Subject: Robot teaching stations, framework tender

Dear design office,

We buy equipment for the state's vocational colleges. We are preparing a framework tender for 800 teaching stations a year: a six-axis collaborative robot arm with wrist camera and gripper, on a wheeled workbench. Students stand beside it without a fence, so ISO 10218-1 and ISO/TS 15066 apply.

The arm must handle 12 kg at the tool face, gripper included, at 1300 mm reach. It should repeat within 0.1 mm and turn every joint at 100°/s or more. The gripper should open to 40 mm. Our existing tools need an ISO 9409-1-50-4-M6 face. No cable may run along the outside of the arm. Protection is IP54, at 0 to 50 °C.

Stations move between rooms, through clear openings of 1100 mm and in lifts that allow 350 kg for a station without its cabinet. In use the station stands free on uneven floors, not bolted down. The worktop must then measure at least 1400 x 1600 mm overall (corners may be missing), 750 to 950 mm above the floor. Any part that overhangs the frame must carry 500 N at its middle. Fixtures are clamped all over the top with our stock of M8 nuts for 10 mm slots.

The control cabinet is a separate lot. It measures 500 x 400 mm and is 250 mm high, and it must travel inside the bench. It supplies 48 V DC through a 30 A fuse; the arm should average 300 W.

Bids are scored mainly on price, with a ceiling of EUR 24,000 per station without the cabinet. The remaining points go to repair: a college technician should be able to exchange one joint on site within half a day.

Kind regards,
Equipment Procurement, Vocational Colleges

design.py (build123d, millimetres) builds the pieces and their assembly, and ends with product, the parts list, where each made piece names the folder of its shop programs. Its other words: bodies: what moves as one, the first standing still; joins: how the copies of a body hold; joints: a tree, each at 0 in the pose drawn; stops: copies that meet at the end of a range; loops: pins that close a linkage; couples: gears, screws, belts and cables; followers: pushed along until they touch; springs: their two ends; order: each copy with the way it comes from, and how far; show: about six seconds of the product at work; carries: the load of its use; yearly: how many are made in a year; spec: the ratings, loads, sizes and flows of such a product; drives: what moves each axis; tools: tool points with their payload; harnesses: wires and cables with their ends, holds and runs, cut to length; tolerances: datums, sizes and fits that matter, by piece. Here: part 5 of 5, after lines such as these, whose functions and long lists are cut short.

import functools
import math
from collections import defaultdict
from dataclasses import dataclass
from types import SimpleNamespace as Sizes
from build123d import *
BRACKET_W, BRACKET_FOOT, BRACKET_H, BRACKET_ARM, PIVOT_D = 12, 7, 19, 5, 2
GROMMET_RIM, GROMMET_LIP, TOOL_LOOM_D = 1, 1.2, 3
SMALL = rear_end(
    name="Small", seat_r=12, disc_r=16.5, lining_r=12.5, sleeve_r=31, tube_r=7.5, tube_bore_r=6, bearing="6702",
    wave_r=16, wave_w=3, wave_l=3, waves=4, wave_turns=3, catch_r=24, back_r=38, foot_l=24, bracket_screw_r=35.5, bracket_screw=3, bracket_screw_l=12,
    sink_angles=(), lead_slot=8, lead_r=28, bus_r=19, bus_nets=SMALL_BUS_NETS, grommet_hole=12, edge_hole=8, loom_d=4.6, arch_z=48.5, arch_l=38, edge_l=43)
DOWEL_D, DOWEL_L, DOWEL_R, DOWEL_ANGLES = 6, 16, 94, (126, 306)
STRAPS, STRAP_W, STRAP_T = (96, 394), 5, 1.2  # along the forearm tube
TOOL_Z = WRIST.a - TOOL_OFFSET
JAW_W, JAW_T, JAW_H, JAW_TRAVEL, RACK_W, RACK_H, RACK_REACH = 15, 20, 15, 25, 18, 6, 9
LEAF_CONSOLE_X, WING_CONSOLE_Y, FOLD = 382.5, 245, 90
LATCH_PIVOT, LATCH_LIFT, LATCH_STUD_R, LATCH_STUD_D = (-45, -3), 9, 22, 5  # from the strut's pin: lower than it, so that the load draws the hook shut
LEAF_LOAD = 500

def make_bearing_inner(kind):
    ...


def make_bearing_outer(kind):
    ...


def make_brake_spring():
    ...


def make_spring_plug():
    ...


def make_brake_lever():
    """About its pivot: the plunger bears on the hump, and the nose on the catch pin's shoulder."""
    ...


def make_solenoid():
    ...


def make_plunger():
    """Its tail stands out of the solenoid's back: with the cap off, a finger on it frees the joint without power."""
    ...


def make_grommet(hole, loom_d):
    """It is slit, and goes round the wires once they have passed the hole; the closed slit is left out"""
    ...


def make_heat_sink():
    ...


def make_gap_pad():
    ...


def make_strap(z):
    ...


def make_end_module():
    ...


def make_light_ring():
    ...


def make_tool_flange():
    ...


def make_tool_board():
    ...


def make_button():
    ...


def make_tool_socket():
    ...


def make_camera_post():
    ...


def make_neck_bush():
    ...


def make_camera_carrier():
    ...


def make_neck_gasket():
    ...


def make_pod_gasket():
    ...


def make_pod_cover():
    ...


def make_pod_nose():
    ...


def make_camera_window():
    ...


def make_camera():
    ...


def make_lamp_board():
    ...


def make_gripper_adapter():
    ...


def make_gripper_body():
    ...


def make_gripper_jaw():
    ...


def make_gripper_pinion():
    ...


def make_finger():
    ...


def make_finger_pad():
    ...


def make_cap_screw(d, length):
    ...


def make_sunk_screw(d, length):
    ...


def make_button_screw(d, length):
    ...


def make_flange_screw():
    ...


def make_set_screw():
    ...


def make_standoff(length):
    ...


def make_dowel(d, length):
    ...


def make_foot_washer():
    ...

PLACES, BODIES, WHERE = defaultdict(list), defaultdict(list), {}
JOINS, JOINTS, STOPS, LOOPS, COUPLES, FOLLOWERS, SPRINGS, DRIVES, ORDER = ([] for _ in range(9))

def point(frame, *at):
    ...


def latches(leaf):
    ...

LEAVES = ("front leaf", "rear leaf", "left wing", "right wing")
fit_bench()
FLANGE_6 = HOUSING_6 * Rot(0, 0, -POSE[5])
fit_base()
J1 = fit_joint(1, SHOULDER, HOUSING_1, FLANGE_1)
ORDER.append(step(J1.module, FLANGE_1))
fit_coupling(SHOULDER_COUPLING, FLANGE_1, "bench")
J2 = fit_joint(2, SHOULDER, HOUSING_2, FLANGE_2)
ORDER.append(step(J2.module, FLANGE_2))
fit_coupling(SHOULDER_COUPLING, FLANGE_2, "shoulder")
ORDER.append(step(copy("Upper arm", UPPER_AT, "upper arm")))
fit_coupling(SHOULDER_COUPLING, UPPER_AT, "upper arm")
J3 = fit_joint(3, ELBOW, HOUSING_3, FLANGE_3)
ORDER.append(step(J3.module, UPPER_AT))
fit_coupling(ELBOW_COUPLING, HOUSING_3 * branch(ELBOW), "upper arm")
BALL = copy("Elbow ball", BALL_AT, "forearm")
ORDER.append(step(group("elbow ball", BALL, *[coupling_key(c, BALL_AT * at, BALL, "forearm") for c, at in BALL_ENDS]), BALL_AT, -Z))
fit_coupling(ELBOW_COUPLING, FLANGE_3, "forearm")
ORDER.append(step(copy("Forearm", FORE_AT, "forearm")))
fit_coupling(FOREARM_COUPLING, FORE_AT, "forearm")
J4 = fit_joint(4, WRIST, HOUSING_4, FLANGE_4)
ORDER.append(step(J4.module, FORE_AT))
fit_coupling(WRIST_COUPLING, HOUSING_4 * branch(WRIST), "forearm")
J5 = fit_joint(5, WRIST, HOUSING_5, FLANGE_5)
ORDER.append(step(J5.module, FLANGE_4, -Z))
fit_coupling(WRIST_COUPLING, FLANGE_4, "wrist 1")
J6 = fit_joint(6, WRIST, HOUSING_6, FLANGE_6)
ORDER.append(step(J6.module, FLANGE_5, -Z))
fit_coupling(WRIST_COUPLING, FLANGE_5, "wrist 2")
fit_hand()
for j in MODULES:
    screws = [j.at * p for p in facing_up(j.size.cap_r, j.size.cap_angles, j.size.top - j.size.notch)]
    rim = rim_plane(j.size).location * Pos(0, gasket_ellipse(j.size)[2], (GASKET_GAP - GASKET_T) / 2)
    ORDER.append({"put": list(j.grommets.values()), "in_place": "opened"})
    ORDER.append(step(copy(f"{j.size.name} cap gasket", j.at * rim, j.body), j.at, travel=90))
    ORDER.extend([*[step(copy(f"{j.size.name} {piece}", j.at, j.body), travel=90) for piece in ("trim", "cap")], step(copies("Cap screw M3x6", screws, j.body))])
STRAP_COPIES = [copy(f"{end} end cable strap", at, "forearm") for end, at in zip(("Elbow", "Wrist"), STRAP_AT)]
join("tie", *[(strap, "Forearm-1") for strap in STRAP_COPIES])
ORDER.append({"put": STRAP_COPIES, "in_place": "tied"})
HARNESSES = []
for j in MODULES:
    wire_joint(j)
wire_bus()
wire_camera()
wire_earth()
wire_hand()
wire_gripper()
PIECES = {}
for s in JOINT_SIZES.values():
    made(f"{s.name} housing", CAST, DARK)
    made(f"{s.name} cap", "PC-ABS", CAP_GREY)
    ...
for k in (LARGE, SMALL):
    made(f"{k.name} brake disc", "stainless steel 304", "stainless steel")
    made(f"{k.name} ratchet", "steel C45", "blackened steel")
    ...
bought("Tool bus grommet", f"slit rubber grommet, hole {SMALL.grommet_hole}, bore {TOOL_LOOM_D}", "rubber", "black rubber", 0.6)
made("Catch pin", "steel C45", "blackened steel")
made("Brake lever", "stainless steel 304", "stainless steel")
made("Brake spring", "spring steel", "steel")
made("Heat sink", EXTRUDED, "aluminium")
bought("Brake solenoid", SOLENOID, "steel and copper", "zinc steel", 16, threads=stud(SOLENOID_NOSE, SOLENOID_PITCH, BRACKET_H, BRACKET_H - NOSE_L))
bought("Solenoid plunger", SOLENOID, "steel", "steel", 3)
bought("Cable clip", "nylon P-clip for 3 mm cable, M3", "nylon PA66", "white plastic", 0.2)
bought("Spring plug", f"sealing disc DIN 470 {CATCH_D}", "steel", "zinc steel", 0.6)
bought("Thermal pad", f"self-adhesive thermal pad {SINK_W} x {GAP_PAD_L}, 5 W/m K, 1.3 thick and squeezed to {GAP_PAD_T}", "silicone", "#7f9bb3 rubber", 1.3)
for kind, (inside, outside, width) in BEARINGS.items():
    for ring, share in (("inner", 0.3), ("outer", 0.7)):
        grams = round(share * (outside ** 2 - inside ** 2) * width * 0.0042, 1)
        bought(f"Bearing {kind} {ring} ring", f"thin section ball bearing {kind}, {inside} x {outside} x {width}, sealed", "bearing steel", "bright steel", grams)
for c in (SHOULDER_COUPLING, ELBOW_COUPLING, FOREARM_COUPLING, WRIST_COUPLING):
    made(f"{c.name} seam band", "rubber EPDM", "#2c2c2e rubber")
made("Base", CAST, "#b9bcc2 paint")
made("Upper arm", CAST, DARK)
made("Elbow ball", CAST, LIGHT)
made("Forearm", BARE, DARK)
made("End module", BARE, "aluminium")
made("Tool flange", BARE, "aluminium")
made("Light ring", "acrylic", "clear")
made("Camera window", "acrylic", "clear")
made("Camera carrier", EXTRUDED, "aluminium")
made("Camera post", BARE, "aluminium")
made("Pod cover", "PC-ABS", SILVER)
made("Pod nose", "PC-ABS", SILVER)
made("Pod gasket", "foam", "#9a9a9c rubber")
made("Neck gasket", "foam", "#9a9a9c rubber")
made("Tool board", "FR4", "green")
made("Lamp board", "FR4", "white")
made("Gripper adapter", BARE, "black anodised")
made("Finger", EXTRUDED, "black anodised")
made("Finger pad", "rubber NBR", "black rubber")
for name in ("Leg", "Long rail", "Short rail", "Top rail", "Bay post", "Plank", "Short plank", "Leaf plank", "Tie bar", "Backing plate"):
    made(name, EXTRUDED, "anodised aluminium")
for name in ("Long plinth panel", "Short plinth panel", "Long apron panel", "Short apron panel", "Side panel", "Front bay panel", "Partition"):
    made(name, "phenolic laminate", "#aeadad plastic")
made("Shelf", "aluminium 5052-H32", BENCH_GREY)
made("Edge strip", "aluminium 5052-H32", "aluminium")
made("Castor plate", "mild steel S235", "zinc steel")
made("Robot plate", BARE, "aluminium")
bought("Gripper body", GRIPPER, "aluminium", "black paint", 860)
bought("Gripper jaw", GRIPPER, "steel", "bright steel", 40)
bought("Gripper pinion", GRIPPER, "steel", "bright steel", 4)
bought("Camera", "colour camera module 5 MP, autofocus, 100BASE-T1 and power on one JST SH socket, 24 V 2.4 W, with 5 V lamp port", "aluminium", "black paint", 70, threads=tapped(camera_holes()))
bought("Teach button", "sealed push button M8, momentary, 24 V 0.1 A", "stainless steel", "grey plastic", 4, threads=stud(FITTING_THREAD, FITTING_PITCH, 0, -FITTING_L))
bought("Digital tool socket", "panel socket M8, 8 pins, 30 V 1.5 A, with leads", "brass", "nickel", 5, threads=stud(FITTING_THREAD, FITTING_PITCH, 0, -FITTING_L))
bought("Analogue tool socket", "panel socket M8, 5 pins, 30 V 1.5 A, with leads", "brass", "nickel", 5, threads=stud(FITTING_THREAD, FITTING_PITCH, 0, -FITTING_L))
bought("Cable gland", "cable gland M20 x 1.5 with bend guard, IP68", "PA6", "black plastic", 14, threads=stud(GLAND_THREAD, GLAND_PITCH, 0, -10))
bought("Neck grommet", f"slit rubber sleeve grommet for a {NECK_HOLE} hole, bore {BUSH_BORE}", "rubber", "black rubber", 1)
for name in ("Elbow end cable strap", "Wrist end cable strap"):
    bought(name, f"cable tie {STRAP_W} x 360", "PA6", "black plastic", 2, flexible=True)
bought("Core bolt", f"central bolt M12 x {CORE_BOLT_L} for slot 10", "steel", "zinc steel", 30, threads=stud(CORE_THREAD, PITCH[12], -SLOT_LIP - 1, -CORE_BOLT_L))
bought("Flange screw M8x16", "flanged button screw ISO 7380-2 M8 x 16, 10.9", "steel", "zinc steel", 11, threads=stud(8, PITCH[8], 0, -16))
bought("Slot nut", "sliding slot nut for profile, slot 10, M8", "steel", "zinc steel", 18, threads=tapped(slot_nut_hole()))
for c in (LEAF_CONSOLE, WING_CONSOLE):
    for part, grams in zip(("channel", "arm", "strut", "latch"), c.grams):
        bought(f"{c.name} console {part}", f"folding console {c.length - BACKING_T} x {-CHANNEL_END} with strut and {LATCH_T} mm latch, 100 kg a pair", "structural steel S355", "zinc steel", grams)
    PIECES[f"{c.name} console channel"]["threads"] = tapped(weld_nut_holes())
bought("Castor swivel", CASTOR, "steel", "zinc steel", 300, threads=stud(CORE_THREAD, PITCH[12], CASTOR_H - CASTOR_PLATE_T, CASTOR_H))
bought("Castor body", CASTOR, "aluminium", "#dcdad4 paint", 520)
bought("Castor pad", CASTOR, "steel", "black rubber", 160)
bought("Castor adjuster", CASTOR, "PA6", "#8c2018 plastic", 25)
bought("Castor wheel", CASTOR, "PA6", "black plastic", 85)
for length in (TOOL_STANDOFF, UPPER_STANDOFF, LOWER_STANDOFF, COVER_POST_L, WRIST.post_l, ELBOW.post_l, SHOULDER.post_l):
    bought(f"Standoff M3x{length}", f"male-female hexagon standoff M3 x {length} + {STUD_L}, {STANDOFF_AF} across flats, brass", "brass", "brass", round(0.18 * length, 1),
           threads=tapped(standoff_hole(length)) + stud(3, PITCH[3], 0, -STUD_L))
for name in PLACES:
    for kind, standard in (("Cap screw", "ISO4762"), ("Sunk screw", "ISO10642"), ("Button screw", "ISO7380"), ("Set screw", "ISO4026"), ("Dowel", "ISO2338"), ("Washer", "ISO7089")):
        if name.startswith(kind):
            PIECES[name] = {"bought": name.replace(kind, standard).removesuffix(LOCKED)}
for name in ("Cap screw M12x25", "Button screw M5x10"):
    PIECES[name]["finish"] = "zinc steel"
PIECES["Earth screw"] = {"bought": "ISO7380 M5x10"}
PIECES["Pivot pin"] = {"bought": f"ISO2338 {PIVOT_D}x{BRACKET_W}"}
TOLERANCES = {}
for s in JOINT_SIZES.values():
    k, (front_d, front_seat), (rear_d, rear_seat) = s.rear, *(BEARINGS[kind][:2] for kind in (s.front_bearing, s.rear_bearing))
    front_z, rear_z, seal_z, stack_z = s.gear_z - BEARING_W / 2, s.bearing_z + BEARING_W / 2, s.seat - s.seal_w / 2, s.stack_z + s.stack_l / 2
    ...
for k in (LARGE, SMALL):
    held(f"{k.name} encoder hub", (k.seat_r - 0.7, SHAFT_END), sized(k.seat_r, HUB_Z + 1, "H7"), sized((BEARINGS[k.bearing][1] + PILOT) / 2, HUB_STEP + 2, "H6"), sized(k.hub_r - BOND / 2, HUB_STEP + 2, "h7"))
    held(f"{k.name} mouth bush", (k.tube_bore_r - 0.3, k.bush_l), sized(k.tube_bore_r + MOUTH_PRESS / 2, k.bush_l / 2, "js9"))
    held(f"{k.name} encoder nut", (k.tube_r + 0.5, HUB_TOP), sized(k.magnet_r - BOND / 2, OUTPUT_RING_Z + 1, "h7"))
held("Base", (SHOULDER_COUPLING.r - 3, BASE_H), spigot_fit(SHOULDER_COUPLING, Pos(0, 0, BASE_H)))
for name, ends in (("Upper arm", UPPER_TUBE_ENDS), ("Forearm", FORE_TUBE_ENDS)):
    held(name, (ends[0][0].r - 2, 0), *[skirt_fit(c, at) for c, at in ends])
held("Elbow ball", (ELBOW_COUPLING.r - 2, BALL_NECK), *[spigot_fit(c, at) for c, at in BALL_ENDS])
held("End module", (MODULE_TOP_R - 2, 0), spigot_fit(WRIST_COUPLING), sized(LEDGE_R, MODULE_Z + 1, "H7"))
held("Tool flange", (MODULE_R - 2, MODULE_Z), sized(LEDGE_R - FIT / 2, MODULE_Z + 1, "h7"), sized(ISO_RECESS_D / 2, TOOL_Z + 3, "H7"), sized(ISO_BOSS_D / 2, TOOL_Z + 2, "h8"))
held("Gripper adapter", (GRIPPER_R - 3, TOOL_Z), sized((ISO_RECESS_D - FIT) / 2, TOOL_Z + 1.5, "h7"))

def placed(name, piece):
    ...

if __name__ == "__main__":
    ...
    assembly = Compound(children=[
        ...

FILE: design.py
        *placed("Brake spring", make_brake_spring()),  # Brake spring
        *placed("Spring plug", make_spring_plug()),  # Spring plug
        *placed("Brake lever", make_brake_lever()),  # Brake lever
        *placed("Brake solenoid", make_solenoid()),  # Brake solenoid
        *placed("Solenoid plunger", make_plunger()),  # Solenoid plunger
        *placed("Heat sink", make_heat_sink()),  # Heat sink
        *placed("Thermal pad", make_gap_pad()),  # Thermal pad
        *placed("Earth screw", make_button_screw(5, 10)),  # Earth screw
        *placed("Tool bus grommet", make_grommet(SMALL.grommet_hole, TOOL_LOOM_D)),  # Tool bus grommet
        *placed("Neck grommet", make_neck_bush()),  # Neck grommet
        *placed("Pivot pin", make_dowel(PIVOT_D, BRACKET_W)),  # Pivot pin
        *placed("Bearing 6702 inner ring", make_bearing_inner("6702")),  # Bearing 6702 inner ring
        *placed("Bearing 6702 outer ring", make_bearing_outer("6702")),  # Bearing 6702 outer ring
        *placed("Bearing 6705 inner ring", make_bearing_inner("6705")),  # Bearing 6705 inner ring
        *placed("Bearing 6705 outer ring", make_bearing_outer("6705")),  # Bearing 6705 outer ring
        *placed("Bearing 6804 inner ring", make_bearing_inner("6804")),  # Bearing 6804 inner ring
        *placed("Bearing 6804 outer ring", make_bearing_outer("6804")),  # Bearing 6804 outer ring
        *placed("Bearing 6805 inner ring", make_bearing_inner("6805")),  # Bearing 6805 inner ring
        *placed("Bearing 6805 outer ring", make_bearing_outer("6805")),  # Bearing 6805 outer ring
        *placed("Bearing 6807 inner ring", make_bearing_inner("6807")),  # Bearing 6807 inner ring
        *placed("Bearing 6807 outer ring", make_bearing_outer("6807")),  # Bearing 6807 outer ring
        *placed("Bearing 6808 inner ring", make_bearing_inner("6808")),  # Bearing 6808 inner ring
        *placed("Bearing 6808 outer ring", make_bearing_outer("6808")),  # Bearing 6808 outer ring
        *placed("Bearing 6809 inner ring", make_bearing_inner("6809")),  # Bearing 6809 inner ring
        *placed("Bearing 6809 outer ring", make_bearing_outer("6809")),  # Bearing 6809 outer ring
        *placed("End module", make_end_module()),  # End module
        *placed("Light ring", make_light_ring()),  # Light ring
        *placed("Tool flange", make_tool_flange()),  # Tool flange
        *placed("Tool board", make_tool_board()),  # Tool board
        *placed("Camera carrier", make_camera_carrier()),  # Camera carrier
        *placed("Camera post", make_camera_post()),  # Camera post
        *placed("Camera", make_camera()),  # Camera
        *placed("Lamp board", make_lamp_board()),  # Lamp board
        *placed("Pod nose", make_pod_nose()),  # Pod nose
        *placed("Pod cover", make_pod_cover()),  # Pod cover
        *placed("Pod gasket", make_pod_gasket()),  # Pod gasket
        *placed("Neck gasket", make_neck_gasket()),  # Neck gasket
        *placed("Camera window", make_camera_window()),  # Camera window
        *placed("Gripper adapter", make_gripper_adapter()),  # Gripper adapter
        *placed("Gripper body", make_gripper_body()),  # Gripper body
        *placed("Gripper pinion", make_gripper_pinion()),  # Gripper pinion
        *placed("Gripper jaw", make_gripper_jaw()),  # Gripper jaw
        *placed("Finger", make_finger()),  # Finger
        *placed("Finger pad", make_finger_pad()),  # Finger pad
        *placed("Teach button", make_button()),  # Teach button
        *placed("Digital tool socket", make_tool_socket()),  # Digital tool socket
        *placed("Analogue tool socket", make_tool_socket()),  # Analogue tool socket
        *placed("Dowel 6x16", make_dowel(DOWEL_D, DOWEL_L)),  # Dowel 6x16
        *placed("Dowel 3x8", make_dowel(3, 8)),  # Dowel 3x8
        *placed("Dowel 2x6", make_dowel(2, 6)),  # Dowel 2x6
        *placed("Washer M10", make_foot_washer()),  # Washer M10
        *placed("Flange screw M8x16", make_flange_screw()),  # Flange screw M8x16
        *placed("Set screw M3x6, thread lock", make_set_screw()),  # Set screw M3x6, thread lock
        *placed("Elbow end cable strap", make_strap(STRAPS[0])),  # Elbow end cable strap
        *placed("Wrist end cable strap", make_strap(STRAPS[1])),  # Wrist end cable strap
        *placed("Button screw M3x6", make_button_screw(3, 6)),  # Button screw M3x6
        *placed("Button screw M5x10", make_button_screw(5, 10)),  # Button screw M5x10
        *placed("Button screw M8x12", make_button_screw(8, 12)),  # Button screw M8x12
        *placed("Button screw M8x16", make_button_screw(8, 16)),  # Button screw M8x16
        *placed("Cap screw M3x6", make_cap_screw(3, 6)),  # Cap screw M3x6
        *placed("Cap screw M3x10, thread lock", make_cap_screw(3, 10)),  # Cap screw M3x10, thread lock
        *placed("Cap screw M3x12, thread lock", make_cap_screw(3, 12)),  # Cap screw M3x12, thread lock
        *placed("Cap screw M3x16, thread lock", make_cap_screw(3, 16)),  # Cap screw M3x16, thread lock
        *placed("Cap screw M3x20", make_cap_screw(3, 20)),  # Cap screw M3x20
        *placed("Cap screw M3x30, thread lock", make_cap_screw(3, 30)),  # Cap screw M3x30, thread lock
        *placed("Cap screw M4x12, thread lock", make_cap_screw(4, 12)),  # Cap screw M4x12, thread lock

        *placed("Cap screw M4x16, thread lock", make_cap_screw(4, 16)),  # Cap screw M4x16, thread lock
        *placed("Cap screw M4x35, thread lock", make_cap_screw(4, 35)),  # Cap screw M4x35, thread lock
        *placed("Cap screw M5x16, thread lock", make_cap_screw(5, 16)),  # Cap screw M5x16, thread lock
        *placed("Cap screw M5x45, thread lock", make_cap_screw(5, 45)),  # Cap screw M5x45, thread lock
        *placed("Cap screw M6x16, thread lock", make_cap_screw(6, 16)),  # Cap screw M6x16, thread lock
        *placed("Cap screw M8x20", make_cap_screw(8, 20)),  # Cap screw M8x20
        *placed("Cap screw M10x35", make_cap_screw(10, 35)),  # Cap screw M10x35
        *placed("Cap screw M12x25", make_cap_screw(12, 25)),  # Cap screw M12x25
        *placed("Standoff M3x6", make_standoff(6)),  # Standoff M3x6
        *placed("Standoff M3x8", make_standoff(8)),  # Standoff M3x8
        *placed("Standoff M3x20", make_standoff(20)),  # Standoff M3x20
        *placed("Standoff M3x30", make_standoff(30)),  # Standoff M3x30
        *placed("Standoff M3x48", make_standoff(48)),  # Standoff M3x48
        *placed("Standoff M3x70", make_standoff(70)),  # Standoff M3x70
        *placed("Standoff M3x80", make_standoff(80)),  # Standoff M3x80
        *placed("Sunk screw M2x5, thread lock", make_sunk_screw(2, 5)),  # Sunk screw M2x5, thread lock
        *placed("Sunk screw M3x8", make_sunk_screw(3, 8)),  # Sunk screw M3x8
        *placed("Sunk screw M3x8, thread lock", make_sunk_screw(3, 8)),  # Sunk screw M3x8, thread lock
        *placed("Sunk screw M4x10, thread lock", make_sunk_screw(4, 10)),  # Sunk screw M4x10, thread lock
        *placed("Sunk screw M5x12, thread lock", make_sunk_screw(5, 12)),  # Sunk screw M5x12, thread lock
        *placed("Sunk screw M8x20", make_sunk_screw(8, 20)),  # Sunk screw M8x20
    ])

product = {
    "name": "Six-axis collaborative robot arm, 12 kg, 1300 mm, on an aluminium profile bench",
    "yearly": 800,
    "pieces": PIECES,
    "bodies": dict(BODIES),
    "joins": JOINS,
    "joints": JOINTS,
    "stops": STOPS,
    "loops": LOOPS,
    "couples": COUPLES,
    "followers": FOLLOWERS,
    "springs": SPRINGS,
    "drives": DRIVES,
    "tools": [{"on": "Tool flange-1", "at": point(FLANGE_6, 0, 0, TOOL_Z), "payload_kg": 12}],
    "carries": [{"on": [name for name in BODIES[leaf] if "plank" in name.lower()], "newtons": LEAF_LOAD} for leaf in LEAVES[:1]],
    "harnesses": HARNESSES,
    "order": ORDER,
    "tolerances": TOLERANCES,
    "show": [
        {"move": {"J1": 55, "J2": 12, "J3": 4, "J4": -20.5, "J6": 50, "grip": JAW_TRAVEL}, "seconds": 1.2},
        {"move": {"J2": 24, "J3": 19, "J4": -47}, "seconds": 0.8},
        {"move": {"grip": 8}, "seconds": 0.4},
        {"move": {"J1": 10, "J2": -10, "J3": -15, "J4": -30, "J5": -60, "J6": 0}, "seconds": 1.2},
        {"move": {"J1": -40, "J2": 24, "J3": 19, "J4": -47, "J5": 0, "J6": -130}, "seconds": 1.4},
        {"move": {"grip": JAW_TRAVEL}, "seconds": 0.4},
        {"move": {"J1": 0, "J2": 0, "J3": 0, "J4": 0, "J6": 0, "grip": 0}, "seconds": 1.3},
        {"move": {latch: LATCH_LIFT for leaf in LEAVES for latch in latches(leaf)}, "seconds": 0.3},
        {"move": dict.fromkeys(LEAVES, FOLD), "seconds": 1},
    ],
    "spec": {
        "grams": 33000 + 1100 + 255000,  # arm, gripper, and the bench, which is an estimate
        "volts": 48, "watts": 300, "ip": 54, "celsius": [0, 50],
        "mates": [["Tool flange-1", "PCD 50"]],
    },
}
